Subject: Light-steered robot bug for schools

Hello,

We make small electrical connectors and want a classroom kit that shows them at work. It should be a little robot bug, built by pupils from about ten years up, that steers by light. Held in the shade of a hand it should hurry and its eyes should light. We expect to sell 6,000 a year.

Pupils must not solder or program anything. They must be able to change the circuit, so that a robot that seeks light can be made to follow shadow. The circuit has to take ordinary components on a 2.54 mm grid, with leads of 0.4 to 0.7 mm, and our 0.64 mm square pins. The contacts should be our own make.

It runs on a 9 V block that schools already stock: IEC 6LR61, up to 48.5 x 26.5 x 17.5 mm, snaps 12.7 mm apart. One block should last 12 hours in even room light, and changing it must not use up any parts.

It will run indoors on desks and smooth floors. On a fresh block it should do at least 0.2 m/s in even light, but never more than 0.7 m/s, or pupils won't catch it at the edge of the desk. Built up, it must fit a storage compartment of 110 x 110 x 70 mm and weigh no more than 120 g. It should look like a beetle, with legs and feelers.

Our toolroom can take on only two new precision tools for this. The parts of a kit, without the battery, should cost us under 10 euros.

Please let us have a proposal.

Kind regards

## Design

**Slow enough without gears**

The speed and the battery life settle the drive, so I start there. Twelve hours from a 0.55 Ah block allows 46 mA, or 23 mA for each of two motors. Two motors let me steer by their difference in speed, with no steering gear. A common low-voltage toy motor draws far more than 23 mA, so I want a fine winding: a 130-size motor of 85 ohm and 0.019 N m/A. At 4.6 V and 17 mA it turns at (4.6 - 1.4) / 0.019 = 168 rad/s, about 1,600 rpm.

A 25 mm wheel straight on that shaft would run at 2.1 m/s. Ready-made gear-motors would cure this, but the common plastic ones weigh about 30 g each. With two 15 g wheels and a 45 g battery that makes 135 g before there is any circuit, and the small metal ones, at about 10 g, cost several times as much as plain motors. So I need a tiny wheel. A 4 mm rubber cap on a level shaft is slow enough in even light, but its axis is 2 mm above the floor and the can is 15.4 mm thick even across its flats.

The answer is to slant the motors. With the shafts 45 degrees down and outward, each cap rolls on its ball end, on a circle of 4 x sin 45 = 2.8 mm. At 1,600 rpm that gives 0.24 m/s. At 20 degrees from the vertical the circle shrinks to 1.4 mm and the speed to 0.12 m/s, which is too slow. The can's lower edge stays about 9 mm off the floor. The cap is a stock rubber end cap, 14 mm long, gripping 10 mm of the 2 mm shaft with a bore 0.4 mm undersize.

The robot weighs about 100 g. Its centre of mass lies about 8 mm behind the battery's middle, the caps touch 23 mm behind it and the front legs 23 mm ahead, so the caps carry about two thirds, 0.7 N. The legs drag about 0.1 N. Shared by two caps at a 1.4 mm radius, that is 0.07 mN m each; with its own friction a motor needs about 0.3. From rest in even light it gives 4.6 / 85 x 0.019 = 1.0 mN m, so it sets off on desks and smooth floors. Each cap's 0.35 N puts about 0.25 N across the shaft, some 20 mm from the can. That is 5 N mm, or 6 MPa in a 2 mm shaft, so the motor's own bushes and shaft will do.

**The battery is the chassis**

A moulded tray would fit the mass limit, but it needs a tool, and the circuit will take both. The battery is a stiff steel box that has to be there anyway. I lay it flat and crosswise, motors behind and circuit in front, and bind everything with ten nylon cable ties. They cost little, need no tool of ours and can double as legs and feelers.

The motors sit on a roof of aluminium angle, 25 x 25 x 2 mm, sawn 18 mm long. Stock angle already has the 90 degrees that two shafts at 45 need. It is tumbled so that no burr cuts a tie or lead. A foam pad sticks each can's flat to its leg, and a tie straps them together. The caps then touch the floor 76 mm apart.

Two long ties make rings round the battery, 15 mm to each side of its middle. Each ring passes through the motor's tie on its side and pinches it against the battery's back. Drawn to 20 N, I estimate that a ring presses with 21 N; at a friction of 0.2 on both faces the pair holds 2 x 2 x 0.2 x 21 = 17 N. The rings' tails rise at the front and are kinked forward as feelers.

The front legs are ties with their heads cut off, lying slantwise under the battery and pinched by the others. They slide on the floor. The middle legs loop round the battery's ends and ride a few tenths of a millimetre higher. Two slim ties, joined head to tail, hold the circuit board to the battery. The motor ties and middle legs are 120 mm long, the rings 150 mm and the rest 100 mm.

**Eleven rows to plug into**

A soldered board with sockets would fix the circuit, and pupils have to change it. I choose a plug-in board with eleven rows of five joined contacts: plus, minus and nine between. The middle row stays empty, because the slim tie runs over it. A bought board would work, but the customer wants its own contacts in the kit, so this is where the two precision tools go. At 30 x 20 x 8.5 mm with its backing, a stock 55-point board still fits as a second source.

The body is moulded in PA6, which fills the 0.6 mm walls between the slots better than ABS. It parts at the underside, has 0.5 degrees of draft and is cored along both long sides. The strips are 0.25 mm phosphor bronze, folded in one progressive die, tumbled and nickel plated; 66,000 a year justify the die. A PET film closes the underside. Film and pads are cut on plain steel-rule dies.

Three phototransistors in series divide the 9 V. A sensor cannot feed a motor, so each of the two taps drives a Darlington follower, which loses 1.4 V. In even light each motor gets 6 - 1.4 = 4.6 V, if the sensors share the 9 V equally. Phototransistors pass much the same current at any voltage, so a small mismatch can upset the shares. Resistors across them, not in the model yet, must be worked out. Light from one side speeds up the far motor, and the robot turns toward it; with the motors' plugs swapped, each red one for the other motor's black, it follows shadow. A hand over the middle sensor raises both motors to as much as 7.6 V. It also puts 6.2 V across the two LEDs and their 150 ohm resistor: (6.2 - 4) / 150 = 15 mA, and the eyes light. A follower gives off at most 4.5² / 85 = 0.24 W into a stalled motor, and bears 0.6 W.

**Leads, building and a new battery**

The motor leads are soldered to their tags before the pupil gets them, and arch over the back to single-pin plugs. The battery leads come up between the bracket and the battery, so a tug meets two bends before it reaches the plugs.

A shorted block can burn a pupil, and its own 2 to 3 ohm would be all that limits the current. So the clip is ordered with a self-resetting fuse on its back, soldered between the plus contact and the red lead. The fuse holds 0.3 A and trips at about 0.6 A; a short on a fresh block draws some 2 A through it. The eyes and both motors stalled straight across a fresh block still pass, at 2 x 9.6 / 85 + 0.02 = 0.25 A.

The board is filled with strips and closed first. Then the motors go on the bracket. The legs are laid on the battery, the drive is set behind it, and the rings are threaded and closed. The board is tied on, the components are plugged in, and the snap clip goes on last, since it is the only switch.

For a new battery, the clip comes off and a pin lifts three pawls: both rings and the head behind the battery. The feelers' first kinks sit just above the rings' heads, so they are pressed straight and made again afterwards. About 6 mm is let out of each tie, the leg's loop at the plain end is drawn aside, and the block slides out.

**Against the brief**

- Size: met, about 99 x 84 x 54 mm over feelers, legs and wire loops, in 110 x 110 x 70 mm.
- Mass: met, about 100 g of 120 g.
- Running time: on rated capacity 0.55 / 0.034 = 16 hours in even light, against 12, but not shown until the sensors' shares are settled.
- Speed: the least, 0.2 m/s, hangs on those shares too; the most, 0.7 m/s, on the motors' spread. With the followers in circuit it is 0.24 m/s in even light and 0.46 m/s in shade at 9 V, and at 9.6 V the top is about 0.51 m/s. If a pupil plugs both motors straight across a fresh 9.6 V block, they turn at (9.6 - 1.4) / 0.019 = 432 rad/s, or 0.61 m/s. A winding of 60 ohm and 0.016 N m/A would miss the limit there: (9.6 - 1.2) / 0.016 = 525 rad/s, or 0.74 m/s. So the motors are wound with a fifth more turns of thinner wire, which makes 60 x 1.19² = 85 ohm. The price is a slower robot on a tired block, about 0.09 m/s at 6 V instead of 0.12 m/s. As 0.7 / 0.61 = 1.15, the order must bar motors more than 14% fast.
- No soldering or programming, circuit changeable, light or shadow: met. Whether pupils of ten can thread and tighten the ties is to be tried; if not, those must come ready tied.
- Hurry and lit eyes in the shade of a hand: calculated only for a hand that darkens the middle sensor, which looks up, and not the outer two. Equal shade on all three changes nothing, so this is to be tested with pupils' hands. If they shade all three, the outer sensors' aim or the divider must change.
- Leads and pins: met for size, with 0.8 mm throats and fingers that close to 0.22 mm, though a 0.7 mm wire spreads the lips almost to the slot's walls. Their tolerances must be worked out before the tools are cut. Grip is to be tested.
- Battery: any block within the IEC size fits, as the largest takes only 2 x (0.5 + 0.5) = 2 mm more of each ring, and the ties are reused. How easily pupils manage it is to be tested, and how often pawls and kinks bear it; if seldom, releasable ties are needed, with the feelers' first kinks at least 6 mm higher.
- Beetle looks: met, with two feelers, four legs and the slanted shafts as the third pair.
- Two precision tools: met, one mould and one progressive die.
- Cost: not costed, so the 10 euros are not shown; the parts must be priced at 6,000 kits a year before release. Gearless motors, ties for a frame, sawn stock and bought small parts serve it.

Some weak spots stay open. The robot slows as the block runs down; at 6 V it makes only about 0.09 m/s. A hand leaning on the back with more than about 17 N pushes the battery down along the motor ties, and it must be pushed back; the bracket needs a stop under the battery. Plugs pull out at an estimated 1.1 N and 0.5 mm leads at 0.7 N; if that proves too little, the strips' fingers must press harder. While the fuse holds back a short it gets hot inside its silicone sleeve, and the clip has to be pulled off by its ends; how warm the sleeve gets is to be tested before a kit goes to a school. A tripped fuse stays above 100 degrees inside, so the clip must also get a guard that keeps fingers off. The legs need levelling by hand after building and after each battery change.

design.py (build123d, millimetres) builds the pieces and their assembly, and ends with product, the parts list, where each made piece names the folder of its shop programs. Its other words: bodies: what moves as one, the first standing still; joins: how the copies of a body hold; joints: a tree, each at 0 in the pose drawn; flexible: thin and springy; rolls: how it runs on the floor; cables: drawn only; order: each copy with the way it comes from, and how far; show: about six seconds of the product at work; along: threaded on before the wire is fixed; yearly: how many are made in a year; spec: the ratings, loads, sizes and flows of such a product; drives: what moves each axis. Part 1 of 2:

FILE: design.py
"""X runs across the robot to its left side, the head looks toward -y."""
import math
from bisect import bisect
from itertools import accumulate

from build123d import *


# Battery, IEC 6LR61; it lies crosswise and is the chassis
BATTERY_Z = 16
BATTERY_W, BATTERY_T, BATTERY_R = 26, 17, 4
BATTERY_BASE_X, BATTERY_TOP_X = -24, 21.5
JACKET_WALL, JACKET_LIP, JACKET_EDGE = 0.3, 1.7, 1.1
END_PLATE_T, END_DIMPLE_D, END_DIMPLE_DEPTH = 1, 1.6, 0.2
SNAP_PITCH, SNAP_H = 12.7, 2.7  # IEC miniature snap terminals
STUD_D, STUD_BORE, SOCKET_D, SNAP_GRIP = 5.8, 4.4, 8.6, 0.04
STUD_FOOT_D, STUD_FOOT_T, PETAL_SLIT, PETAL_L = 7.2, 0.2, 0.3, 1.8
RIVET_D, RIVET_HEAD_D, RIVET_HEAD_T = 2, 3.2, 0.4  # each snap is riveted into its plate
CLIP_L, CLIP_W, CLIP_T = 24, 12.5, 1.6
CLIP_X = BATTERY_TOP_X + SNAP_H + JACKET_WALL
FUSE_L, FUSE_W, FUSE_T, FUSE_R = 11, 8.4, 4, 1.5  # a 7.4 mm disc in its silicone sleeve, on the clip's back

# Motor, 130 size with a steel end plate; z runs from the can's front to the tags
CAN_D, CAN_FLATS, CAN_L, CAN_WALL = 20.4, 15.4, 25, 0.7
CAN_CORNER, CAN_EDGE = 1, 0.9
BOSS_D, BOSS_H = 6.1, 1.7
FACE_HOLE_D, FACE_HOLE_Y = 1.6, 6.2
DIMPLE_D, DIMPLE_Z = 1.4, 2.8
STAKE_W, STAKE_DEPTH, STAKE_LAP, STAKE_ANGLE = 1.6, 0.3, 0.5, 38
PLATE_SINK, PLATE_RING_D, PLATE_RING_H = 0.3, 10, 0.4
PEG_D, PEG_H, PEG_X, PEG_Y = 2, 0.4, 3.8, 6.3
TAG_Y, TAG_W, TAG_T, TAG_TOP, SOLDER_D = 7.3, 2, 0.3, 29, 1.8
TAG_SEAT_D, TAG_SEAT_H, TAG_SEAT_DEPTH = 3, 0.4, 1
SHAFT_D, SHAFT_OUT = 2, 16
SHAFT_IN, SHAFT_PLAY = 3, 0.04  # it runs in the motor's own bushes

# Drive cap: a stock round end cap, pushed on the 2 mm motor shaft
CAP_D, CAP_L, CAP_GRIP, CAP_SQUEEZE = 4, 14, 10, 0.4
LEAD_IN = 0.3  # at the mouth of each bore that grips
CAP_MOUTH = SHAFT_OUT - CAP_GRIP
BALL_REACH = CAP_MOUTH + CAP_L - CAP_D / 2

# The two motors on their bracket
SPLAY, LEAN = 45, 5
MOTOR_X, MOTOR_Y = 25.2, 24.5
MOTOR_Z = CAP_D / 2 + BALL_REACH * math.cos(math.radians(SPLAY)) * math.cos(math.radians(LEAN))
PAD_L, PAD_W, PAD_T, PAD_R, PAD_Z = 19, 11, 1, 1, 13
BRACKET_LEG, BRACKET_T, BRACKET_L = 25, 2, 18  # stock angle 25 x 25 x 2, sawn square
BRACKET_APEX = MOTOR_X - (CAN_FLATS / 2 + PAD_T) * math.sqrt(2)

# Breadboard, the robot's circuit board: 11 rows of 5 on the 2.54 mm grid, for wire of 0.4 to 0.7; its origin is the middle of its top.
# It has the sizes of a stock 55-point board, which fits in its place.
PITCH, ROWS, COLUMNS = 2.54, 11, 5
BOARD_L, BOARD_W, BOARD_H, BOARD_DRAFT = 30, 20, 8, 0.5
NOTCH_L, NOTCH_W, BOARD_CORNER = 2.7, 1.8, 0.5
BOARD_EDGE, HOLE_MOUTH = 0.2, 1.5
BOARD_SKIN, THROAT_W, THROAT_R = 2.4, 0.8, 0.2
SLOT_WALL = 0.6  # between two strips: nylon fills it, ABS would not
SLOT_L, SLOT_T, SLOT_R, SLOT_ROOF_R = 13.4, PITCH - SLOT_WALL, 0.3, 0.2  # a 0.7 wire spreads the lips just to the walls
CORING_W, CORING_WALL = 1.1, 1.1
BACKING_T = 0.5
BOARD_TOP = 19.5
BOARD_Y = -(BATTERY_W + BOARD_W) / 2
# Contact strip: a U of five finger pairs that pinch the leads
STRIP_T, STRIP_BEND, STRIP_W, STRIP_L = 0.25, 0.5, 1.8, 12.8  # a slip fit: the slot's walls must not squeeze the U shut
FINGER_L, FINGER_LEAN, LIP_L, LIP_FLARE = 3.8, 8, 0.25, 40  # the lips' mouth is 0.89, wider than the throat
SLIT_W, SLIT_FOOT = 0.6, 1.2  # the fingers close to 0.22 when free; each presses a lead with about 1.3 N, a pin with 2 N

# Plug-in parts
RIGHT, LEFT = -1, 1
LEAD_D, LEAD_DEPTH, LEAD_BEND, LEAD_INSIDE = 0.5, 6.5, 1.2, 2.6
SENSOR_D, SENSOR_L, SENSOR_RIM_D, SENSOR_RIM_L = 3.1, 5.3, 4, 1.1
SENSOR_UP, SENSOR_LEGS = 20.9, 0.95
# The side sensors are aimed by hand, each on its own: the middle of its base, degrees outward, degrees downward
SENSOR_AIM = {RIGHT: ((-18.8, -12.8, -1), 48, 27), LEFT: ((18.8, -14, -2.9), 35, 44)}
SENSOR_INNER_BENDS = {RIGHT: [(-PITCH, -2 * PITCH, 3), (-8, -6.5, 2.6), (-12.4, -10, 1.7)],
                      LEFT: [(PITCH, -2 * PITCH, 3), (11.8, -8.4, 2.6), (13.6, -10.2, 0.5)]}
SENSOR_OUTER_BENDS = {RIGHT: [(-5 * PITCH, PITCH, 3.4), (-14.5, -1.4, 3.6), (-15.7, -6.2, 1.6)],
                      LEFT: [(5 * PITCH, PITCH, 3.4), (15.5, -3.5, 3.4), (16.7, -8.4, -0.6)]}
SENSOR_BEND, SENSOR_STRAIGHT = 2, 1.6  # the leads' bends keep clear of the lens
LED_D, LED_L, LED_RIM_D, LED_RIM_L = 4.1, 7.2, 4.8, 0.8
LED_UP, LED_REACH, LED_OUT, LED_RISE = 5, 4, 13, 39
EYE_D, EYE_H, EYE_LIP_R, EYE_SQUEEZE = 10.7, 4.4, 0.4, 0.4
EYE_FLANGE, EYE_GROOVE, EYE_NECK_D, EYE_CROWN_D = 1.4, 0.8, 7.5, 5.6
EYE_RIM_H, EYE_DOME_R = 0.7, 3
TO92_D, TO92_FLAT, TO92_H, TO92_UP, PNP_BACK = 4.7, 1.2, 4.6, 3.2, 0.9
RESISTOR_D, RESISTOR_L, RESISTOR_UP = 2.3, 6.3, 8
PLUG_W, PLUG_L, PLUG_BORE, PIN_W, PIN_L = 2.5, 14, 1.7, 0.64, 6.5  # 2.54 mm crimp plug
WIRE_D, CLIP_WIRE_D = 1.2, 1.3

# Cable ties: strap width, head length, head width, head height
TIE_T = 1
WIDE_TIE = (3, 5.2, 5.4, 4.2)
SLIM_TIE = (2.5, 4.8, 4.6, 3.6)
TAIL_W, TAIL_T = 2.95, 0.95  # toward its tip the strap is a little slimmer
TIP_W, TIP_T, TIP_L = 2.2, 0.8, 16
RIB_W, RIB_PITCH, RIB_COUNT, RIB_FROM = 1.8, 1.6, 7, 6
TOOTH_PITCH, TOOTH_DEPTH, TOOTH_FROM, TOOTH_COUNT = 1.2, 0.2, 25, 20  # the ratchet's teeth are drawn on the feelers and the slim ties' tails only
RING_X = 15  # the rings run through the notches at the board's rear corners
# The middle legs' straps lie side by side; each loops round the battery's far end
BASE_STRAP_Y, BASE_LOOP_X, BASE_LOOP_R, BASE_SWEEP_R, BASE_NECK_L, BASE_NECK_RISE = 3.1, 28.4, 5.5, 9, 0.5, 90
TOP_SKEW, TOP_LOOP_R, TOP_NECK_L, TOP_NECK_RISE = 3, 1.5, 7, 70
TOP_LOOP_X = BATTERY_TOP_X + TIE_T / 2 + 0.1  # between the snaps and under the clip, which stays free to come off
CURL_X, CURL_R = 13.4, 2
# The front legs' straps lie slantwise on the battery's underside, and cross under the back tie
FRONT_LEG_TURN, CROSS_Y, FRONT_LEG_BUTT = 44, 9.5, 6
HIP_LAP = 0.2  # past the ring a leg's strap runs into its tail
MOTOR_TIE_Z = 7.7
SPARE_TAIL, BACK_HEAD_Z = 8, -2  # the board tie's tail is left on behind the battery, to let it out and draw it tight again
UNDER_Z = -(BATTERY_T + TIE_T) / 2
SOLE = (TIE_T + TIP_T) / 4 - BATTERY_Z
# Knees and tips of the left side's free ends, from the battery's middle, as they stand under the robot's weight
KNEE_R = 2
FEELER = [(RING_X + 0.2, -(BATTERY_W + TIE_T) / 2, 13.4), (18.4, -42.8, 22.4), (24.7, -60.9, 11.5)]
# A leg is one straight strap, kinked only across its thickness: (distance along it, height), from the hip on
FRONT_LEG = [(28, UNDER_Z), (35, UNDER_Z), (45, SOLE), (48.5, SOLE), (52.5, SOLE + 0.8)]
MIDDLE_LEG = [(19, UNDER_Z - TIE_T), (22, UNDER_Z - TIE_T), (32, SOLE + 0.2), (41, SOLE + 0.4)]

# Places
UP = (Align.CENTER, Align.CENTER, Align.MIN)
DOWN = (Align.CENTER, Align.CENTER, Align.MAX)
BATTERY = Pos(0, 0, BATTERY_Z)
BOARD = Pos(0, BOARD_Y, BOARD_TOP)
DRIVE = Pos(0, MOTOR_Y, MOTOR_Z) * Rot(-LEAN, 0, 0)
RIGHT_MOTOR = DRIVE * Pos(-MOTOR_X, 0, 0) * Rot(0, SPLAY, 0)
LEFT_MOTOR = DRIVE * Pos(MOTOR_X, 0, 0) * Rot(0, -SPLAY, 0) * Rot(0, 0, 180)
MOTORS = [RIGHT_MOTOR, LEFT_MOTOR]
BRACKET = DRIVE * Pos(0, 0, BRACKET_APEX) * Rot(0, 90 + SPLAY, 0)
PLUS, MINUS = 0, ROWS - 1
CORNER_Y, CORNER_Z, CORNER_R = BATTERY_W / 2 - BATTERY_R, BATTERY_T / 2 - BATTERY_R, BATTERY_R + TIE_T / 2
WRAP_R, EDGE_R = 1.1, 0.9  # a strap's bend over another strap, and over a hard edge
STRAPS_BACK = BASE_STRAP_Y + WIDE_TIE[0] / 2


def hole(row, column):
    """A hole of the board; rows count from plus, columns a to e from the front."""
    return Vector((row - (ROWS - 1) / 2) * PITCH, ("abcde".index(column) - (COLUMNS - 1) / 2) * PITCH, 0)


def aimed(side, out, rise):
    """The direction that looks forward, turned outward and upward."""
    out, rise = math.radians(out), math.radians(rise)
    return Vector(side * math.sin(out) * math.cos(rise), -math.cos(out) * math.cos(rise), math.sin(rise))


def facing(origin, direction):
    """A plane that looks along the direction, with its x level."""
    return Plane(origin, x_dir=Vector(0, 0, 1).cross(direction), z_dir=direction)


def led_plane(side):
    look = aimed(side, LED_OUT, LED_RISE)
    return facing(Vector(side * 2.5 * PITCH, hole(0, "b").Y, LED_UP) + look * LED_REACH, look)


def sensor_plane(side):
    at, out, down = SENSOR_AIM[side]
    return facing(at, aimed(side, out, -down))


def band(stations, thickness):
    """The section of a strap that runs round stations (u, v, radius); a negative radius turns right, the ends have none."""
    headings = []
    for (u1, v1, r1), (u2, v2, r2) in zip(stations, stations[1:]):
        slant = (r2 - r1) / math.hypot(u2 - u1, v2 - v1)
        headings.append(math.atan2(v2 - v1, u2 - u1) - math.asin(max(-1, min(1, slant))))
    sides, ends = [], []
    for off in (thickness / 2, -thickness / 2):
        def at(k, heading):
            u, v, r = stations[k]
            return Vector(u + (r + off) * math.sin(heading), v - (r + off) * math.cos(heading))
        for k, heading in enumerate(headings):
            if k:
                way = math.copysign(1, stations[k][2])
                turn = way * ((heading - headings[k - 1]) * way % math.tau)
                sides.append(Edge.make_three_point_arc(at(k, heading - turn), at(k, heading - turn / 2), at(k, heading)))
            if (at(k + 1, heading) - at(k, heading)).length > 1e-6:
                sides.append(Edge.make_line(at(k, heading), at(k + 1, heading)))
        ends.append((at(0, headings[0]), at(len(headings), headings[-1])))
    return Face(Wire(sides + [Edge.make_line(a, b) for a, b in zip(*ends)]))


def bent_wire(points, radius):
    with BuildPart() as wire:
        with BuildLine() as path:
            FilletPolyline(*points, radius=radius)
        with BuildSketch(Plane(points[0], z_dir=Vector(points[1]) - Vector(points[0]))):
            Circle(LEAD_D / 2)
        sweep(path=path.line)
    return wire.part


def mirrored(piece):
    with BuildPart() as other:
        add(piece)
        mirror(about=Plane.YZ, mode=Mode.REPLACE)
    return other.part


# ---------------------------------------------------------------- made pieces

def board_outline():
    with BuildSketch() as outline:
        Rectangle(BOARD_L, BOARD_W - 2 * NOTCH_W)
        Rectangle(BOARD_L - 2 * NOTCH_L, BOARD_W)
        fillet(outline.vertices(), BOARD_CORNER)
    return outline.sketch


def board_blank():
    with BuildPart() as blank:
        with BuildSketch(Plane.XY.offset(-BOARD_H)):
            add(board_outline())
        extrude(amount=BOARD_H)
        draft(blank.faces().filter_by(Axis.Z, reverse=True), Plane.XY.offset(-BOARD_H), BOARD_DRAFT)
        chamfer(blank.faces().sort_by(Axis.Z)[-1].edges(), BOARD_EDGE)
    return blank.part


def board_pockets():
    """The strips' slots and the coring of the thick walls, all open downward."""
    with BuildPart() as pockets:
        with BuildSketch(Plane.XY.offset(-BOARD_H)):
            with GridLocations(PITCH, 0, ROWS, 1):
                RectangleRounded(SLOT_T, SLOT_L, SLOT_R)
        extrude(amount=BOARD_H - BOARD_SKIN, taper=BOARD_DRAFT)
        with BuildSketch(Plane.XY.offset(-BOARD_H)):
            with GridLocations(0, BOARD_W - 2 * CORING_WALL - CORING_W, 1, 2):
                RectangleRounded(BOARD_L - 2 * (NOTCH_L + CORING_WALL), CORING_W, SLOT_R)
        extrude(amount=BOARD_H - CORING_WALL, taper=BOARD_DRAFT)
        fillet([edge for roofs in pockets.faces().filter_by(Axis.Z).group_by(Axis.Z)[1:] for edge in roofs.edges()], SLOT_ROOF_R)
    return pockets.part


def make_board_body():
    with BuildPart() as body:
        add(board_blank())
        add(board_pockets(), mode=Mode.SUBTRACT)
        with BuildSketch():
            with GridLocations(PITCH, PITCH, ROWS, COLUMNS):
                RectangleRounded(THROAT_W, THROAT_W, THROAT_R)
        extrude(amount=-BOARD_SKIN, mode=Mode.SUBTRACT)
        with GridLocations(PITCH, PITCH, ROWS, COLUMNS):
            Cone(0, HOLE_MOUTH / 2, HOLE_MOUTH / 2, align=DOWN, mode=Mode.SUBTRACT)
    return body.part


def make_board_backing():
    with BuildPart() as backing:
        with BuildSketch():
            add(board_outline())
        extrude(amount=BACKING_T)
    return backing.part


def make_contact_strip():
    r = STRIP_BEND + STRIP_T / 2
    lean, flare = math.radians(FINGER_LEAN), math.radians(LIP_FLARE)
    root = Vector(STRIP_W / 2 - STRIP_BEND - STRIP_T, STRIP_BEND + STRIP_T)
    pinch = root + Vector(math.cos(lean), math.sin(lean)) * 2 * r + Vector(-math.sin(lean), math.cos(lean)) * FINGER_L
    tip = pinch + Vector(-math.cos(flare), math.sin(flare)) * r + Vector(math.sin(flare), math.cos(flare)) * LIP_L
    half = [(root.X, root.Y, r), (pinch.X, pinch.Y, -r), (tip.X, tip.Y, 0)]
    with BuildPart() as strip:
        with BuildSketch(Plane.XZ):
            add(band([(-u, v, radius) for u, v, radius in half[::-1]] + half, STRIP_T))
        extrude(amount=STRIP_L / 2, both=True)
        with BuildSketch(Plane.YZ):
            with Locations((0, SLIT_FOOT + BOARD_H / 2)), GridLocations(PITCH, 0, COLUMNS - 1, 1):
                SlotOverall(BOARD_H, SLIT_W, rotation=90)
        extrude(amount=STRIP_W, both=True, mode=Mode.SUBTRACT)
    return strip.part


def make_motor_bracket():
    """A plain right angle; its ridge lies along y, its legs along x and z."""
    with BuildPart() as bracket:
        with BuildSketch(Plane.XZ):
            Rectangle(BRACKET_LEG, BRACKET_T, align=Align.MIN)
            Rectangle(BRACKET_T, BRACKET_LEG, align=Align.MIN)
        extrude(amount=BRACKET_L / 2, both=True)
    return bracket.part


def make_adhesive_pad():
    with BuildPart() as pad:
        with BuildSketch():
            RectangleRounded(PAD_L, PAD_W, PAD_R)
        extrude(amount=PAD_T)
    return pad.part


# ---------------------------------------------------------------- the motor and its cap, bought; the insides of bought units are left undrawn

def can_section(inset=0):
    with BuildSketch() as section:
        Circle(CAN_D / 2 - inset)
        Rectangle(CAN_FLATS - 2 * inset, CAN_D + 1, mode=Mode.INTERSECT)
        fillet(section.vertices().filter_by(lambda v: abs(v.Y) > 1), CAN_CORNER - inset)
    return section.sketch


def make_motor_can():
    """The motor's fixed part: the drawn can, and the steel end plate that is staked into its rim."""
    plate = CAN_L - PLATE_SINK
    with BuildPart() as can:
        extrude(can_section(), CAN_L)
        fillet(can.faces().sort_by(Axis.Z)[0].edges(), CAN_EDGE)
        Cylinder(BOSS_D / 2, BOSS_H, align=DOWN)
        fillet(can.faces().sort_by(Axis.Z)[0].edges(), 0.3)
        with Locations((0, 0, SHAFT_IN)):
            Cylinder((SHAFT_D + SHAFT_PLAY) / 2, SHAFT_IN + BOSS_H, align=DOWN, mode=Mode.SUBTRACT)
        with GridLocations(0, 2 * FACE_HOLE_Y, 1, 2):
            Cylinder(FACE_HOLE_D / 2, CAN_WALL, align=UP, mode=Mode.SUBTRACT)
        with Locations(Plane.XZ), Locations((0, DIMPLE_Z, CAN_D / 2), (0, DIMPLE_Z, -CAN_D / 2)):
            Cylinder(DIMPLE_D / 2, CAN_WALL, mode=Mode.SUBTRACT)  # the magnets' stops
        with BuildSketch(Plane.XY.offset(plate)):
            add(can_section(CAN_WALL))
        extrude(amount=PLATE_SINK, mode=Mode.SUBTRACT)
        with Locations((0, 0, plate)):
            Cone(PLATE_RING_D / 2, PLATE_RING_D / 2 - PLATE_RING_H, PLATE_RING_H + PLATE_SINK, align=UP)
            Cylinder(BOSS_D / 2, BOSS_H + PLATE_SINK, align=UP)
        fillet(can.faces().sort_by(Axis.Z)[-1].edges(), 0.6)
        with Locations((0, 0, plate)):
            with GridLocations(2 * PEG_X, 2 * PEG_Y, 2, 2):  # the brush holder's pegs
                Cylinder(PEG_D / 2, PEG_H, align=UP)
            with GridLocations(0, 2 * TAG_Y, 1, 2):
                Cylinder(TAG_SEAT_D / 2, TAG_SEAT_DEPTH, align=DOWN, mode=Mode.SUBTRACT)
        stakes = [Rot(0, 0, end + side * STAKE_ANGLE) * Pos(0, CAN_D / 2 - CAN_WALL, plate) for end in (0, 180) for side in (-1, 1)]
        with Locations(*stakes):  # the rim is nicked, and staked over the end plate
            Box(STAKE_W, 2 * STAKE_LAP, STAKE_DEPTH + PLATE_SINK, align=UP)
            with Locations((0, CAN_WALL)):
                Box(STAKE_W, CAN_WALL, 2 * STAKE_DEPTH, mode=Mode.SUBTRACT)
    return can.part


def make_tag_seat():
    """The brush holder's collar, which keeps a tag off the end plate."""
    with BuildPart() as seat:
        with BuildSketch(Plane.XY.offset(CAN_L - PLATE_SINK - TAG_SEAT_DEPTH)):
            Circle(TAG_SEAT_D / 2)
        extrude(amount=TAG_SEAT_DEPTH + PLATE_SINK + TAG_SEAT_H)
        with Locations((0, 0, CAN_L - PLATE_SINK)):
            Box(TAG_W, TAG_T, TAG_SEAT_DEPTH, align=UP, mode=Mode.SUBTRACT)
    return seat.part


def make_motor_tag():
    with BuildPart() as tag:
        with BuildSketch(Plane.XZ):
            with Locations((0, TAG_TOP)):
                Rectangle(TAG_W, TAG_TOP - CAN_L + PLATE_SINK, align=(Align.CENTER, Align.MAX))
                Circle(TAG_W / 2)
        extrude(amount=TAG_T / 2, both=True)
        with Locations((0, 0, TAG_TOP - SOLDER_D / 3)):
            Sphere(SOLDER_D / 2)
    return tag.part


def make_motor_shaft():
    with BuildPart() as shaft:
        with Locations((0, 0, -SHAFT_OUT)):
            Cylinder(SHAFT_D / 2, SHAFT_OUT + SHAFT_IN, align=UP)
        chamfer(shaft.edges().filter_by(GeomType.CIRCLE), LEAD_IN)
    return shaft.part


def make_drive_cap():
    bore = SHAFT_D - CAP_SQUEEZE  # grips the 2 mm shaft, and bottoms on its end before it can touch the boss
    with BuildPart() as cap:
        Cylinder(CAP_D / 2, CAP_L - CAP_D / 2, align=DOWN)
        with Locations((0, 0, CAP_D / 2 - CAP_L)):
            Sphere(CAP_D / 2)
        CounterSinkHole(bore / 2, bore / 2 + LEAD_IN, CAP_GRIP, 90)
    return cap.part


# ---------------------------------------------------------------- battery and clip, bought

def battery_section(inset):
    with BuildSketch() as section:
        RectangleRounded(BATTERY_W - 2 * inset, BATTERY_T - 2 * inset, BATTERY_R - inset / 2)
    return section.sketch


def make_battery_jacket():
    """The steel case with its cells, rolled in over a plate at each end."""
    with BuildPart() as jacket:
        with BuildSketch(Plane.YZ.offset(BATTERY_BASE_X)):
            add(battery_section(0))
        extrude(amount=BATTERY_TOP_X - BATTERY_BASE_X)
        fillet(jacket.edges().filter_by(Axis.X, reverse=True), JACKET_EDGE)
        with BuildSketch(Plane.YZ.offset(BATTERY_BASE_X), Plane.YZ.offset(BATTERY_TOP_X)):
            add(battery_section(JACKET_LIP))
        extrude(amount=JACKET_WALL, both=True, mode=Mode.SUBTRACT)
        with Locations((BATTERY_BASE_X + JACKET_WALL, 0, 0), (BATTERY_TOP_X - JACKET_WALL - END_PLATE_T, 0, 0)):
            add(battery_plate(), mode=Mode.SUBTRACT)
    return jacket.part


def battery_plate():
    with BuildPart() as end:
        with BuildSketch(Plane.YZ):
            add(battery_section(JACKET_EDGE))
        extrude(amount=END_PLATE_T)
    return end.part


def make_battery_end():
    with BuildPart() as end:
        add(battery_plate())
        with Locations(Plane.ZY), GridLocations(0, SNAP_PITCH, 1, 2):
            Hole(END_DIMPLE_D / 2, END_DIMPLE_DEPTH)
    return end.part


def rivet():
    """Under a snap: through the plate, and rolled over behind it."""
    with BuildPart() as shank:
        Cylinder(RIVET_D / 2, END_PLATE_T, align=DOWN)
        with Locations((0, 0, -END_PLATE_T)):
            Cylinder(RIVET_HEAD_D / 2, RIVET_HEAD_T, align=UP)
    return shank.part


def make_battery_terminal_plate():
    with BuildPart() as plate:
        add(battery_plate())
        with Locations(Plane.ZY), GridLocations(0, SNAP_PITCH, 1, 2):
            add(rivet(), mode=Mode.SUBTRACT)
    return plate.part


def make_snap_stud():
    with BuildPart() as stud:
        Cylinder(STUD_D / 2, SNAP_H + JACKET_WALL, align=UP)
        fillet(stud.faces().sort_by(Axis.Z)[-1].edges(), 0.4)
        with Locations((0, 0, SNAP_H + JACKET_WALL)):
            Hole(STUD_BORE / 2, SNAP_H)
        Cylinder(STUD_FOOT_D / 2, STUD_FOOT_T, align=UP)
        add(rivet())
    return stud.part


def make_snap_socket():
    with BuildPart() as socket:
        with BuildSketch():
            RegularPolygon(SOCKET_D / 2, 6)
        extrude(amount=SNAP_H + JACKET_WALL)
        with Locations((0, 0, SNAP_H + JACKET_WALL)):
            CounterSinkHole((STUD_D - SNAP_GRIP) / 2, STUD_D / 2 + LEAD_IN, SNAP_H, 90)
            with PolarLocations(SOCKET_D / 2, 6):
                Box(SOCKET_D / 2, PETAL_SLIT, PETAL_L, align=DOWN, mode=Mode.SUBTRACT)
        add(rivet())
    return socket.part


def make_battery_clip():
    with BuildPart() as clip:
        with BuildSketch(Plane.YZ.offset(CLIP_X)):
            SlotOverall(CLIP_L, CLIP_W)
        extrude(amount=CLIP_T)
        fillet(clip.faces().sort_by(Axis.X)[-1].edges(), 0.9)
        with Locations(Plane.ZY.offset(-CLIP_X)), GridLocations(0, SNAP_PITCH, 1, 2):
            add(rivet(), mode=Mode.SUBTRACT)
    return clip.part


def make_clip_fuse():
    """The self-resetting fuse in its sleeve; its legs go through the clip's cover, to the plus contact and to the red lead."""
    with BuildPart() as fuse:
        with BuildSketch(Plane.YZ.offset(CLIP_X + CLIP_T)):
            RectangleRounded(FUSE_L, FUSE_W, FUSE_R)
        extrude(amount=FUSE_T)
        fillet(fuse.faces().sort_by(Axis.X)[-1].edges(), 0.9)
    return fuse.part


# ---------------------------------------------------------------- cable ties, bought; drawn closed, from the battery's middle

def tie_head(tie, at, locked=False, cut=False):
    """A strap passes along z of the plane, between the slot's wall and the pawl; the head's own strap leaves toward +x."""
    width, length, across, height = tie
    pawl = TIE_T / 2 - TOOTH_DEPTH
    with BuildPart() as head:
        Box(length, across, height, align=UP)
        fillet(head.edges().filter_by(Axis.Z), 0.8)
        fillet(head.faces().sort_by(Axis.Z)[-1].edges(), 0.3)
        with Locations((0.6, 0)):
            Box(TIE_T + 1.2, width + 0.3, 3 * height, mode=Mode.SUBTRACT)
        with BuildSketch(Plane.XZ):  # the sprung pawl, which reaches into the strap's teeth; a pin lifts it
            Polygon((pawl, height - 1), (pawl, height - 1 - TOOTH_PITCH / 4), (1.8, 0), (1.8, 0.9), (1.2, height - 1), align=None)
        extrude(amount=width / 2 - 0.4, both=True)
        if locked:
            Box(TIE_T + 0.4, width + 0.3, height - 1, align=UP)  # its own strap, wedged in the slot
        if cut:
            Box(TIE_T, width, height + 0.2, align=UP)  # the stub of the tail
    return head.part.moved(at.location)


def tie_tail(points, teeth=0):
    """The free end of a tie. It is kinked only across its thickness, and twists between two kinks that lie askew; it tapers to a round tip and has grip ribs."""
    points = [Vector(p) for p in points]
    with BuildLine() as line:
        FilletPolyline(*points, radius=KNEE_R)
    path = line.wire()
    level = Vector(0, 0, 1).cross(points[-1] - points[-2])
    creases = [(b - a).cross(c - b).normalized() for a, b, c in zip(points, points[1:], points[2:])]
    creases = [crease * math.copysign(1, crease.dot(level)) for crease in (creases[0], *creases, creases[-1]) for _ in range(2)][1:-1]
    marks = [0, *accumulate(edge.length for edge in path.order_edges())]

    def station(run):
        k = min(bisect(marks, run), len(marks) - 1)
        share = (run - marks[k - 1]) / (marks[k] - marks[k - 1])
        taper, along = min((path.length - run) / TIP_L, 1), min(run / path.length, 1)
        place = Plane(path @ along, x_dir=creases[k - 1] * (1 - share) + creases[k] * share, z_dir=path % along)
        return place, TIP_W + (TAIL_W - TIP_W) * taper, TIP_T + (TAIL_T - TIP_T) * taper

    def upper_face(from_tip):
        place, _, thickness = station(path.length - from_tip)
        return place.location * Pos(0, thickness / 2)

    with BuildPart() as tail:
        for start, end in zip(marks, marks[1:]):
            for place, width, thickness in (station(start + (end - start) * k / 4) for k in range(5)):
                with BuildSketch(place):
                    Rectangle(width, thickness)
            loft()
        with Locations(station(path.length - 0.2)[0]):
            Cylinder(TIP_W / 2 + 0.06, TIP_T + 0.1, rotation=(90, 0, 0))
        with Locations(*(upper_face(RIB_FROM + k * RIB_PITCH) for k in range(2 * (path.length < 35), RIB_COUNT))):
            Box(RIB_W, 0.3, 0.6)
        if teeth:
            with Locations(*(upper_face(TOOTH_FROM + k * TOOTH_PITCH) for k in range(teeth))):
                Box(RIB_W, 2 * TOOTH_DEPTH, TOOTH_PITCH / 2, mode=Mode.SUBTRACT)
    return tail.part


def over_strap(y, side, layers=1):
    """The station at which a tie bends over the edge of so many straps on the battery's top (1) or underside (-1)."""
    return y, side * (BATTERY_T / 2 + (layers + 0.5) * TIE_T - WRAP_R), WRAP_R


def battery_corner(back, top):
    return back * CORNER_Y, top * CORNER_Z, CORNER_R


def upright(x, y, turn):
    """The plane of a strap that runs through (x, y) toward +x, turned forward by so many degrees."""
    along = Vector(math.cos(math.radians(turn)), -math.sin(math.radians(turn)), 0)
    return Plane((x, y, 0), x_dir=along, z_dir=along.cross(Vector(0, 0, 1)))


FRONT_STRAP = upright(0, CROSS_Y, FRONT_LEG_TURN)
BASE_STRAP = upright(0, BASE_STRAP_Y, 0)
TOP_STRAP = upright(0, -TOP_LOOP_X * math.tan(math.radians(TOP_SKEW)), TOP_SKEW)  # as its mirror image, like all of the right side


def strap_edges(strap, x, tie):
    """The front and the back of a short tie's strap, in y, where another tie crosses it at x."""
    slope = strap.x_dir.Y / strap.x_dir.X
    reach = WIDE_TIE[0] / 2 / strap.x_dir.X + abs(slope) * tie[0] / 2
    return strap.origin.Y + slope * x - reach, strap.origin.Y + slope * x + reach


# Each motor's tie takes in the ring of its side too, and lies flat between that ring and the battery's back
# Drawn to 20 N, each ring presses it there with 21 N; the motor's tie in turn draws can and bracket against the ring.
MOTOR_TIE = Plane(Pos(0, 0, -BATTERY_Z) * LEFT_MOTOR * Pos(0, 0, MOTOR_TIE_Z))
LAP_T = TIE_T + WIDE_TIE[0] * abs(MOTOR_TIE.z_dir.Y)  # the motors' lean cants the strap a little
LAP_Y = (BATTERY_W + LAP_T) / 2


def lap_height(x, edge):
    """How high the upper (1) or lower (-1) edge of the motor's tie lies on the battery's back at x."""
    at, normal = MOTOR_TIE.origin, MOTOR_TIE.z_dir
    return at.Z + (edge * WIDE_TIE[0] / 2 - normal.X * (x - at.X) - normal.Y * (LAP_Y - at.Y)) / normal.Z


def lap_reach(down):
    """How far before the motor's axis its tie lies on the battery's back, so far toward the bracket."""
    return (MOTOR_TIE.from_local_coords((down, 0)).Y - LAP_Y) / -MOTOR_TIE.y_dir.Y


def feeler_tie(over, skewed_x):
    """A ring, drawn tight round the battery's end, the legs' straps and the motor's tie. Its head sits on the top front corner; its tail rises there and is kinked forward as the feeler."""
    front, overhang, half = -CORNER_Y - CORNER_R, CORNER_R - WIDE_TIE[1] / 2, WIDE_TIE[0] / 2
    seat = Vector(RING_X, front, CORNER_Z + math.sqrt(BATTERY_R**2 - overhang**2))
    top_front, top_back = strap_edges(over, -RING_X, WIDE_TIE)
    lap = [(LAP_Y + (LAP_T + TIE_T) / 2 - WRAP_R, lap_height(RING_X + edge * half, edge), WRAP_R) for edge in (-1, 1)]
    with BuildPart() as tie:
        with BuildSketch(Plane.YZ.offset(RING_X)):
            add(band([(front, seat.Z + 1, 0), battery_corner(-1, -1), over_strap(strap_edges(FRONT_STRAP, RING_X, WIDE_TIE)[0], -1),
                      over_strap(strap_edges(TOP_STRAP, skewed_x, WIDE_TIE)[0], -1, 2), over_strap(STRAPS_BACK, -1, 2), battery_corner(1, -1), *lap, battery_corner(1, 1),
                      over_strap(top_back, 1), over_strap(top_front, 1), (front + 2, -UNDER_Z, 0)], TIE_T))
        extrude(amount=half, both=True)
        add(tie_head(WIDE_TIE, Plane(seat, x_dir=(0, 1, 0), z_dir=(0, 0, 1)), locked=True))
        add(tie_tail([seat + Vector(0, 0, 2), *FEELER], TOOTH_COUNT))
    return tie.part


def make_left_feeler_tie():
    return feeler_tie(TOP_STRAP, -RING_X)


def make_right_feeler_tie():
    return mirrored(feeler_tie(BASE_STRAP, RING_X))


def leg(strap, knees):
    (hip, level), *rest = knees
    return tie_tail([strap.from_local_coords(point) for point in ((hip - HIP_LAP, level), *rest)])


def front_leg_tie(butt):
    """A tie with its head cut off. It lies flat on the battery, pinched by the back tie at its butt, by both middle straps, and by the ring at its hip."""
    with BuildPart() as tie:
        with BuildSketch(FRONT_STRAP):
            add(band([*butt, (*FRONT_LEG[0], 0)], TIE_T))
        extrude(amount=WIDE_TIE[0] / 2, both=True)
        add(leg(FRONT_STRAP, FRONT_LEG))
    return tie.part


def make_left_front_leg_tie():
    return front_leg_tie([(-FRONT_LEG_BUTT, UNDER_Z, 0)])


def make_right_front_leg_tie():
    """Behind the middle straps it steps over the left one."""
    turn, half, outer = math.radians(FRONT_LEG_TURN), WIDE_TIE[0] / 2, UNDER_Z - TIE_T
    crossing = half / math.tan(turn)
    clear = (CROSS_Y - STRAPS_BACK) / math.sin(turn) - crossing
    return mirrored(front_leg_tie([(-FRONT_LEG_BUTT, outer, 0), (crossing, outer + KNEE_R, KNEE_R), (clear, UNDER_Z - KNEE_R, -KNEE_R)]))


def middle_leg_tie(strap, loop_x, loop_r, sweep_r, neck_l, neck_rise):
    """From its head above the battery round the end at -x, under both rings, which press it on the front legs' straps, and out at +x as a middle leg."""
    way = Vector(math.cos(math.radians(neck_rise)), math.sin(math.radians(neck_rise)))
    through = Vector(way.Y, -way.X)
    curl = Vector(-CURL_X, CURL_R - UNDER_Z)
    neck = curl + through * CURL_R + way * neck_l
    hip, level = MIDDLE_LEG[0]
    with BuildPart() as tie:
        with BuildSketch(strap):
            add(band([(neck.X, neck.Y, 0), (curl.X, curl.Y, -CURL_R), (loop_r - loop_x, -UNDER_Z - loop_r, loop_r),
                      (sweep_r - loop_x, level + sweep_r, sweep_r), (hip, level, 0)], TIE_T))
        extrude(amount=WIDE_TIE[0] / 2, both=True)
        head = Plane(neck + way * (WIDE_TIE[1] / 2 - 0.8) - through * TIE_T / 2, x_dir=-way, z_dir=through)
        add(tie_head(WIDE_TIE, Plane(strap.location * head.location)))
        add(leg(strap, MIDDLE_LEG))
    return tie.part


def make_left_middle_leg_tie():
    return middle_leg_tie(BASE_STRAP, BASE_LOOP_X, BASE_LOOP_R, BASE_SWEEP_R, BASE_NECK_L, BASE_NECK_RISE)


def make_right_middle_leg_tie():
    return mirrored(middle_leg_tie(TOP_STRAP, TOP_LOOP_X, TOP_LOOP_R, TOP_LOOP_R, TOP_NECK_L, TOP_NECK_RISE))


def make_motor_tie():
    """Round one can, one leg of the bracket and the ring of that side, with its head inside the V."""
    under, r = CAN_FLATS / 2 + PAD_T + BRACKET_T, EDGE_R
    inner, back = under + TIE_T / 2, -BRACKET_L / 2 - TIE_T / 2
    ring = (MOTOR_TIE.origin.X - RING_X - WIDE_TIE[0] / 2) * math.sqrt(2) - WIDE_TIE[0] / 2
    corner_x = CAN_FLATS / 2 - CAN_CORNER
    corner_y = math.sqrt((CAN_D / 2 - CAN_CORNER) ** 2 - corner_x**2)
    can = (0, 0, (CAN_D + TIE_T) / 2)
    with BuildPart() as tie:
        with BuildSketch():
            add(band([(inner, back + 2, 0), (inner - r, lap_reach(inner - r) - r, r), (ring, lap_reach(ring) - WRAP_R, WRAP_R), can,
                      (-corner_x, corner_y, CAN_CORNER + TIE_T / 2), (-corner_x, -corner_y, CAN_CORNER + TIE_T / 2), can, (inner, back, 0)], TIE_T))
        extrude(amount=WIDE_TIE[0] / 2, both=True)
        add(tie_head(WIDE_TIE, Plane((under, back, 0), x_dir=(0, 1, 0), z_dir=(1, 0, 0)), locked=True, cut=True))
    return tie.part


# Two slim ties are joined, each tail through the other's head, into one loop round board and battery; it pinches the front legs' butts too
FRONT_HEAD = Plane((0, BOARD_Y - BOARD_W / 2, BOARD_TOP - BATTERY_Z - BOARD_H - BACKING_T - TIE_T / 2), x_dir=(0, 0, 1), z_dir=(0, -1, 0))
BACK_HEAD = Plane((0, CORNER_Y + CORNER_R + WRAP_R, BACK_HEAD_Z), x_dir=(0, 0, -1), z_dir=(0, 1, 0))


def seen_from_side(plane, point, radius=0):
    place = plane.from_local_coords(point)
    return place.Y, place.Z, radius


def ratchet_gaps(head, tail):
    """The gaps between the teeth of a slim tie's strap, from the head that it runs through to its end; the pawl sits in the second."""
    first = SLIM_TIE[3] - 1 - 1.25 * TOOTH_PITCH
    with BuildPart() as gaps:
        with Locations(head), Locations(*((TIE_T / 2, 0, first + k * TOOTH_PITCH) for k in range(2 + int((tail + 0.5) / TOOTH_PITCH)))):
            Box(2 * TOOTH_DEPTH, RIB_W, TOOTH_PITCH / 2)
    return gaps.part


def make_board_tie():
    """The loop's upper run: from its head at the board's lower front over row 5 and the battery, and down past the bracket's ridge into the V."""
    board_edge = (FRONT_HEAD.origin.Y + EDGE_R - TIE_T / 2, BOARD_TOP - BATTERY_Z - 0.3, EDGE_R)
    with BuildPart() as tie:
        with BuildSketch(Plane.YZ):
            add(band([seen_from_side(BACK_HEAD, (0, 0, SLIM_TIE[3] + SPARE_TAIL)), seen_from_side(BACK_HEAD, (-WRAP_R, 0, 0), -WRAP_R),
                      battery_corner(1, 1), battery_corner(-1, 1), board_edge, seen_from_side(FRONT_HEAD, (2, 0, TIE_T / 2))], TIE_T))
        extrude(amount=SLIM_TIE[0] / 2, both=True)
        add(ratchet_gaps(BACK_HEAD, SPARE_TAIL), mode=Mode.SUBTRACT)
        add(tie_head(SLIM_TIE, FRONT_HEAD))
    return tie.part


def make_back_tie():
    """The loop's lower run: from its head behind the battery down over the four legs' straps, and forward under the board."""
    with BuildPart() as tie:
        with BuildSketch(Plane.YZ):
            add(band([seen_from_side(FRONT_HEAD, (0, 0, SLIM_TIE[3] + 0.2)), seen_from_side(FRONT_HEAD, (-EDGE_R, 0, 0), -EDGE_R),
                      over_strap(strap_edges(TOP_STRAP, 0, SLIM_TIE)[0], -1, 2), over_strap(strap_edges(FRONT_STRAP, 0, SLIM_TIE)[1], -1, 2),
                      seen_from_side(BACK_HEAD, (2, 0, TIE_T / 2))], TIE_T))
        extrude(amount=SLIM_TIE[0] / 2, both=True)
        add(ratchet_gaps(FRONT_HEAD, 0), mode=Mode.SUBTRACT)
        add(tie_head(SLIM_TIE, BACK_HEAD))
    return tie.part


# ---------------------------------------------------------------- plug-in parts, bought; leads are drawn from the board's origin

def lens(d, length, rim_d, rim_l, legs):
    with BuildPart() as body:
        Cylinder(d / 2, length - d / 2, align=UP)
        with Locations((0, 0, length - d / 2)):
            Sphere(d / 2)
        with BuildSketch():
            Circle(rim_d / 2)
            with Locations((d / 2 + 0.1, 0)):
                Rectangle(1, rim_d, align=(Align.MIN, Align.CENTER), mode=Mode.SUBTRACT)  # the flat at the short lead
        extrude(amount=rim_l)
        with GridLocations(2 * legs, 0, 2, 1):
            Cylinder(LEAD_D / 2, LEAD_INSIDE, align=UP, mode=Mode.SUBTRACT)
    return body.part


def plugged(at, *points, radius=LEAD_BEND):
    """A lead that rises from a hole of the board through the points."""
    return bent_wire([at - Vector(0, 0, LEAD_DEPTH), *points], radius)


def into(plane, across, straight):
    """The last two points of a lead that enters a lens."""
    return plane.from_local_coords((across, 0, -straight)), plane.from_local_coords((across, 0, LEAD_INSIDE))


def make_sensor():
    return lens(SENSOR_D, SENSOR_L, SENSOR_RIM_D, SENSOR_RIM_L, SENSOR_LEGS)


def make_middle_sensor_lead():
    foot = Vector(PITCH, 0, 0)
    return plugged(foot, foot + Vector(0, 0, 2), (SENSOR_LEGS, 0, SENSOR_UP - 3), (SENSOR_LEGS, 0, SENSOR_UP + LEAD_INSIDE))


def sensor_lead(side, bends, across):
    x, y, _ = bends[side][0]
    return plugged(Vector(x, y), *bends[side], *into(sensor_plane(side), side * across, SENSOR_STRAIGHT), radius=SENSOR_BEND)


def make_left_sensor_inner_lead():
    return sensor_lead(LEFT, SENSOR_INNER_BENDS, -SENSOR_LEGS)


def make_left_sensor_outer_lead():
    return sensor_lead(LEFT, SENSOR_OUTER_BENDS, SENSOR_LEGS)


def make_right_sensor_inner_lead():
    return sensor_lead(RIGHT, SENSOR_INNER_BENDS, -SENSOR_LEGS)


def make_right_sensor_outer_lead():
    return sensor_lead(RIGHT, SENSOR_OUTER_BENDS, SENSOR_LEGS)


def make_led():
    return lens(LED_D, LED_L, LED_RIM_D, LED_RIM_L, PITCH / 2)


def led_lead(row):
    foot = hole(row, "b")
    across = math.copysign(PITCH / 2, foot.X - 2.5 * PITCH)
    return plugged(foot, foot + Vector(0, 0, LED_UP - 1.5), *into(led_plane(1), across, 1.8))


def make_left_led_inner_lead():
    return led_lead(7)


def make_left_led_outer_lead():
    return led_lead(8)


def make_right_led_inner_lead():
    return mirrored(make_left_led_inner_lead())


def make_right_led_outer_lead():
    return mirrored(make_left_led_outer_lead())


def make_eye_grommet():
    rim, crown, bore = EYE_D / 2, EYE_FLANGE + EYE_GROOVE, LED_D - EYE_SQUEEZE
    with BuildPart() as eye:
        with BuildSketch(Plane.XZ) as section:
            with BuildLine():
                Polyline((EYE_CROWN_D / 2, EYE_H), (0, EYE_H), (0, 0), (rim, 0), (rim, EYE_FLANGE), (EYE_NECK_D / 2, EYE_FLANGE),
                         (EYE_NECK_D / 2, crown), (rim, crown), (rim, crown + EYE_RIM_H))
                RadiusArc((rim, crown + EYE_RIM_H), (EYE_CROWN_D / 2, EYE_H), -EYE_DOME_R)
            make_face()
            fillet(section.vertices().group_by(Axis.X)[-1], EYE_LIP_R)
        revolve(axis=Axis.Z)
        with Locations(Rot(180, 0, 0)):
            CounterSinkHole(bore / 2, bore / 2 + LEAD_IN, EYE_H, 90)
    return eye.part


def make_transistor():
    """TO-92, flat face toward -y: collector, base, emitter along +x."""
    with BuildPart() as body:
        with BuildSketch(Plane.XY.offset(TO92_UP)):
            Circle(TO92_D / 2)
            with Locations((0, -TO92_FLAT)):
                Rectangle(TO92_D, TO92_D, align=(Align.CENTER, Align.MAX), mode=Mode.SUBTRACT)
        extrude(amount=TO92_H)
        with Locations((0, 0, TO92_UP)), GridLocations(PITCH / 2, 0, 3, 1):
            Cylinder(LEAD_D / 2, LEAD_INSIDE, align=UP, mode=Mode.SUBTRACT)
    return body.part


def transistor_leg(step, back):
    foot, top = Vector(step * PITCH, 0, 0), Vector(step * PITCH / 2, back, TO92_UP)
    return plugged(foot, foot + Vector(0, 0, 0.6), top - Vector(0, 0, 0.8), top + Vector(0, 0, LEAD_INSIDE))


def make_npn_outer_leg():
    return transistor_leg(1, 0)


def make_npn_base_leg():
    with BuildPart() as leg:
        with Locations((0, 0, -LEAD_DEPTH)):
            Cylinder(LEAD_D / 2, LEAD_DEPTH + TO92_UP + LEAD_INSIDE, align=UP)
    return leg.part


def make_pnp_emitter_leg():
    return transistor_leg(-1, PNP_BACK)

def make_pnp_base_leg():
    return transistor_leg(0, PNP_BACK)


def make_pnp_collector_leg():
    return transistor_leg(1, PNP_BACK)


def make_resistor():
    with BuildPart() as body:
        Cylinder(RESISTOR_D / 2 - 0.2, RESISTOR_L, rotation=(0, 90, 0))
        with GridLocations(RESISTOR_L - 1.8, 0, 2, 1):
            Cylinder(RESISTOR_D / 2, 1.8, rotation=(0, 90, 0))
        fillet(body.faces().sort_by(Axis.X)[0].edges() + body.faces().sort_by(Axis.X)[-1].edges(), 0.7)
        with GridLocations(RESISTOR_L, 0, 2, 1):
            Cylinder(LEAD_D / 2, 2, rotation=(0, 90, 0), mode=Mode.SUBTRACT)
    return body.part


def make_resistor_lead():
    foot = Vector(2 * PITCH, 0, 0)
    return plugged(foot, foot + Vector(0, 0, RESISTOR_UP), (RESISTOR_L / 2 - 1, 0, RESISTOR_UP))


def make_plug_housing():
    with BuildPart() as housing:
        Box(PLUG_W, PLUG_W, PLUG_L, align=UP)
        chamfer(housing.edges().filter_by(Axis.Z), 0.15)
        Box(PIN_W, PIN_W, PLUG_L, align=UP, mode=Mode.SUBTRACT)
        with Locations((0, 0, 2)):
            Box(PLUG_BORE, PLUG_BORE, PLUG_L, align=UP, mode=Mode.SUBTRACT)
        with Locations((0, -PLUG_W / 2, 4.5)):  # the latch's window
            Box(PLUG_BORE - 0.2, 1, 2, align=UP, mode=Mode.SUBTRACT)
    return housing.part


def make_plug_pin():
    with BuildPart() as pin:
        with Locations((0, 0, -PIN_L)):
            Box(PIN_W, PIN_W, PIN_L + 2, align=UP)
        chamfer(pin.faces().sort_by(Axis.Z)[0].edges(), 0.2)
        with Locations((0, 0, 2)):  # the crimp barrel
            Box(PLUG_BORE, PLUG_BORE, PLUG_L - 3, align=UP)
    return pin.part


# Battery, black motor leads, red motor leads, jumpers
PLUGS = [(PLUS, "b"), (MINUS, "b"), (PLUS, "e"), (MINUS, "e"), (2, "e"), (8, "e"), (1, "e"), (4, "e"), (6, "e"), (9, "e")]

if __name__ == "__main__":
    half_turn = Rot(0, 0, 180)
    led, sensor, transistor = make_led(), make_sensor(), make_transistor()
    can, tag_seat, tag, shaft = make_motor_can(), make_tag_seat(), make_motor_tag(), make_motor_shaft()
    cap, pad, eye, strip = make_drive_cap(), make_adhesive_pad(), make_eye_grommet(), make_contact_strip()
    motor_tie = make_motor_tie()
    stud, socket = make_snap_stud(), make_snap_socket()
    housing, pin = make_plug_housing(), make_plug_pin()
    middle_lead, npn_leg, resistor_lead = make_middle_sensor_lead(), make_npn_outer_leg(), make_resistor_lead()
    on_battery = BATTERY * Pos(BATTERY_TOP_X - JACKET_WALL, 0, 0)
    on_clip = BATTERY * Pos(CLIP_X, 0, 0)
    npn, pnp = BOARD * Pos(hole(1, "c")), BOARD * Pos(hole(9, "c"))
    middle = BOARD * Pos(hole(5, "b"))
    eyes = [BOARD * led_plane(side).location for side in (-1, 1)]

    assembly = Compound(children=[
        BATTERY * make_battery_jacket(),  # Battery jacket-1
        BATTERY * Pos(BATTERY_BASE_X + JACKET_WALL, 0, 0) * make_battery_end(),  # Battery end-1
        on_battery * half_turn * make_battery_terminal_plate(),  # Battery terminal plate-1
        on_battery * Pos(0, -SNAP_PITCH / 2, 0) * Rot(0, 90, 0) * stud,  # Battery plus stud-1
        on_battery * Pos(0, SNAP_PITCH / 2, 0) * Rot(0, 90, 0) * socket,  # Battery minus socket-1
        BATTERY * make_battery_clip(),  # Battery clip-1
        BATTERY * make_clip_fuse(),  # Clip fuse-1
        on_clip * Pos(0, -SNAP_PITCH / 2, 0) * Rot(0, -90, 0) * socket,  # Clip plus socket-1
        on_clip * Pos(0, SNAP_PITCH / 2, 0) * Rot(0, -90, 0) * stud,  # Clip minus stud-1

        *[m * can for m in MOTORS],  # Motor can
        *[m * Pos(0, y, 0) * tag_seat for m in MOTORS for y in (-TAG_Y, TAG_Y)],  # Tag seat
        *[m * Pos(0, y, 0) * tag for m in MOTORS for y in (-TAG_Y, TAG_Y)],  # Motor tag
        *[m * shaft for m in MOTORS],  # Motor shaft
        *[m * Pos(0, 0, -CAP_MOUTH) * cap for m in MOTORS],  # Drive cap
        *[m * Pos(CAN_FLATS / 2, 0, PAD_Z) * Rot(0, 90, 0) * pad for m in MOTORS],  # Adhesive pad
        BRACKET * make_motor_bracket(),  # Motor bracket-1

        RIGHT_MOTOR * Pos(0, 0, MOTOR_TIE_Z) * Rot(180, 0, 0) * motor_tie,  # Motor tie-1
        LEFT_MOTOR * Pos(0, 0, MOTOR_TIE_Z) * motor_tie,  # Motor tie-2
        BATTERY * make_right_feeler_tie(),  # Right feeler tie-1
        BATTERY * make_left_feeler_tie(),  # Left feeler tie-1
        BATTERY * make_right_front_leg_tie(),  # Right front leg tie-1
        BATTERY * make_left_front_leg_tie(),  # Left front leg tie-1
        BATTERY * make_right_middle_leg_tie(),  # Right middle leg tie-1
        BATTERY * make_left_middle_leg_tie(),  # Left middle leg tie-1
        BATTERY * make_board_tie(),  # Board tie-1
        BATTERY * make_back_tie(),  # Back tie-1

        BOARD * make_board_body(),  # Board body-1
        BOARD * Pos(0, 0, -BOARD_H - BACKING_T) * make_board_backing(),  # Board backing-1
        *[BOARD * Pos(hole(row, "c").X, 0, -BOARD_H) * strip for row in range(ROWS)],  # Contact strip

        BOARD * sensor_plane(RIGHT).location * half_turn * sensor,  # Right sensor-1
        BOARD * make_right_sensor_inner_lead(),  # Right sensor inner lead-1
        BOARD * make_right_sensor_outer_lead(),  # Right sensor outer lead-1
        BOARD * sensor_plane(LEFT).location * half_turn * sensor,  # Left sensor-1
        BOARD * make_left_sensor_inner_lead(),  # Left sensor inner lead-1
        BOARD * make_left_sensor_outer_lead(),  # Left sensor outer lead-1
        middle * Pos(0, 0, SENSOR_UP) * half_turn * sensor,  # Middle sensor-1
        *[middle * Rot(0, 0, a) * middle_lead for a in (180, 0)],  # Middle sensor lead
        eyes[0] * led,  # Right LED-1
        BOARD * make_right_led_inner_lead(),  # Right LED inner lead-1
        BOARD * make_right_led_outer_lead(),  # Right LED outer lead-1
        eyes[1] * led,  # Left LED-1
        BOARD * make_left_led_inner_lead(),  # Left LED inner lead-1
        BOARD * make_left_led_outer_lead(),  # Left LED outer lead-1
        *[place * Pos(0, 0, LED_RIM_L) * eye for place in eyes],  # Eye grommet
        npn * transistor,  # NPN transistor-1
        *[npn * Rot(0, 0, a) * npn_leg for a in (180, 0)],  # NPN outer leg
        npn * make_npn_base_leg(),  # NPN base leg-1
        pnp * Pos(0, PNP_BACK, 0) * half_turn * transistor,  # PNP transistor-1
        pnp * make_pnp_emitter_leg(),  # PNP emitter leg-1
        pnp * make_pnp_base_leg(),  # PNP base leg-1
        pnp * make_pnp_collector_leg(),  # PNP collector leg-1
        BOARD * Pos(0, 0, RESISTOR_UP) * make_resistor(),  # Resistor-1
        *[BOARD * Rot(0, 0, a) * resistor_lead for a in (180, 0)],  # Resistor lead
        *[BOARD * Pos(hole(*at)) * housing for at in PLUGS],  # Plug housing
        *[BOARD * Pos(hole(*at)) * pin for at in PLUGS],  # Plug pin
    ])


# ---------------------------------------------------------------- the product

def copies(name, first, last=None):
    return [f"{name}-{k}" for k in range(first, (last or first) + 1)]


def unit(bought, parts):
    return {name: {"bought": bought, "material": material, "finish": finish, "grams": grams} for name, (material, finish, grams) in parts.items()}


def motor_parts(k):
    return [f"Motor can-{k}", f"Motor shaft-{k}", *copies("Tag seat", 2 * k - 1, 2 * k), *copies("Motor tag", 2 * k - 1, 2 * k)]


def spot(place, *point):
    return list(Plane(place).from_local_coords(point))


def axis(place):
    return list(Plane(place).z_dir)


def plug_end(row, column):
    return spot(BOARD, *(hole(row, column) + Vector(0, 0, PLUG_L - 1))), [0, 0, 1]


def tag_end(motor, y):
    return spot(motor, 0, y, TAG_TOP - 0.3), None


def clip_end(y, z):
    return spot(BATTERY, CLIP_X + CLIP_T / 2, y, z), [0, 0.5, -0.87]


def wire(d, finish, start, end, points):
    """A lead from one terminal through the points to another; a terminal is a place, and the way out of it unless it is soldered."""
    places = [Vector(start[0]), *map(Vector, points), Vector(end[0])]
    ways = [Vector(start[1] or places[1] - places[0]), *((b - a).normalized() + (c - b).normalized() for a, b, c in zip(places, places[1:], places[2:])), -Vector(end[1])]
    return {"d": d, "finish": finish, "through": [["body", list(p), list(w.normalized())] for p, w in zip(places, ways)]}


RED_WIRE, BLACK_WIRE, BLUE_WIRE = "#d8283a plastic", "black plastic", "#2c3470 plastic"
LEAD = ("tinned copper", "tin", 0.02)
CLEAR = ("epoxy", "clear", 0.06)
RED = ("epoxy", "#c4141c plastic", 0.1)
EPOXY = ("epoxy", "black plastic", 0.14)
SNAP = ("nickel steel", "nickel", 0.3)
TIE = {"material": "pa66", "finish": "black plastic", "flexible": True}
SHORT = {"bought": "cable tie 3 x 100, nylon, 130 N", **TIE}
# A motor's tie locks while still slack round can, bracket and ring; a middle leg runs round the battery's end and back, and is trimmed to a round tip
MEDIUM = {"bought": "cable tie 3 x 120, nylon, 130 N", **TIE}
RING = {"bought": "cable tie 3 x 150, nylon, 130 N", **TIE}
SLIM = {"bought": "cable tie 2.5 x 100, nylon, 80 N", **TIE}
SENSOR = "phototransistor 3 mm, clear, 30 V"
LED = "red LED, 4 mm, 2 V 20 mA"

UNITS = {
    "NPN": ["NPN transistor-1", "NPN base leg-1", *copies("NPN outer leg", 1, 2)],
    "PNP": ["PNP transistor-1", "PNP emitter leg-1", "PNP base leg-1", "PNP collector leg-1"],
    "resistor": ["Resistor-1", *copies("Resistor lead", 1, 2)],
    "middle sensor": ["Middle sensor-1", *copies("Middle sensor lead", 1, 2)],
    **{f"{side} {part}": [f"{side} {part}-1", f"{side} {part} inner lead-1", f"{side} {part} outer lead-1"] for part in ("sensor", "LED") for side in ("Right", "Left")},
}
# Each lead and pin, with the row whose strip grips it
ROW_OF = {
    "NPN outer leg-1": PLUS, "NPN base leg-1": 1, "NPN outer leg-2": 2, "PNP emitter leg-1": 8, "PNP base leg-1": 9, "PNP collector leg-1": MINUS,
    "Right sensor outer lead-1": PLUS, "Right sensor inner lead-1": 4, "Middle sensor lead-1": 4, "Middle sensor lead-2": 6,
    "Left sensor inner lead-1": 6, "Left sensor outer lead-1": MINUS,
    "Right LED outer lead-1": 2, "Right LED inner lead-1": 3, "Resistor lead-1": 3, "Resistor lead-2": 7, "Left LED inner lead-1": 7, "Left LED outer lead-1": 8,
    **{f"Plug pin-{k + 1}": row for k, (row, _) in enumerate(PLUGS)},
}
FROM_ABOVE = {"from": [0, 0, 1], "travel": 40}
TIED = {"in_place": "tied"}

# At the 7.6 V that a driver gives at most, the 85 ohm winding (0.019 N m/A) stalls with 0.0017 N m at 0.09 A and runs at 3100 rpm.
# In even light it has 4.6 V and takes 17 mA: 1600 rpm, 0.24 m/s on the cap's rolling circle of 2.8 mm.
MOTOR_RATING = {"rated": 0.0005, "peak": 0.0017, "speed": 18600}

product = {
    "name": "Light-steered robot kit, beetle",
    "yearly": 6000,
    "pieces": {
        "Board body": {"folder": "board_body", "material": "PA6", "finish": "black plastic"},
        "Board backing": {"folder": "board_backing", "material": "PET", "finish": "black plastic"},
        "Contact strip": {"folder": "contact_strip", "material": "phosphor bronze", "finish": "nickel", "flexible": True},
        "Motor bracket": {"folder": "motor_bracket", "material": "aluminium 6063-T6", "finish": "aluminium"},
        "Adhesive pad": {"folder": "adhesive_pad", "material": "foam", "finish": "dark grey foam"},
        "Drive cap": {"bought": "round rubber end cap 4 x 14, for a 2 mm rod", "material": "rubber NR", "finish": "black rubber", "grams": 0.17},
        "Eye grommet": {"bought": "white silicone grommet, domed, for a 7.5 mm hole, 7.5 x 3.7, 0.8 mm panel", "material": "silicone", "finish": "#f4e4e2 plastic", "grams": 0.3},
        **unit("alkaline block battery PP3 (6LR61), 9 V 0.55 Ah", {
            "Battery jacket": ("steel case with cells", "chrome", 43.5), "Battery end": ("PP", "black plastic", 0.4),
            "Battery terminal plate": ("PP", "black plastic", 0.4), "Battery plus stud": SNAP, "Battery minus socket": SNAP}),
        **unit("9 V snap clip with two leads and a self-resetting fuse, 0.3 A hold", {
            "Battery clip": ("PVC", "black plastic", 1.2), "Clip plus socket": SNAP, "Clip minus stud": SNAP, "Clip fuse": ("silicone", "black rubber", 0.5)}),
        **unit("small brushed DC motor 130, fine winding, 9 V 0.2 W, 3800 rpm", {
            "Motor can": ("steel", "zinc steel", 18), "Motor shaft": ("stainless steel 420", "steel", 0.5),
            "Tag seat": ("PA6", "light grey plastic", 0.01), "Motor tag": ("phosphor bronze", "tin", 0.05)}),
        "Motor tie": {**MEDIUM, "grams": 0.35},
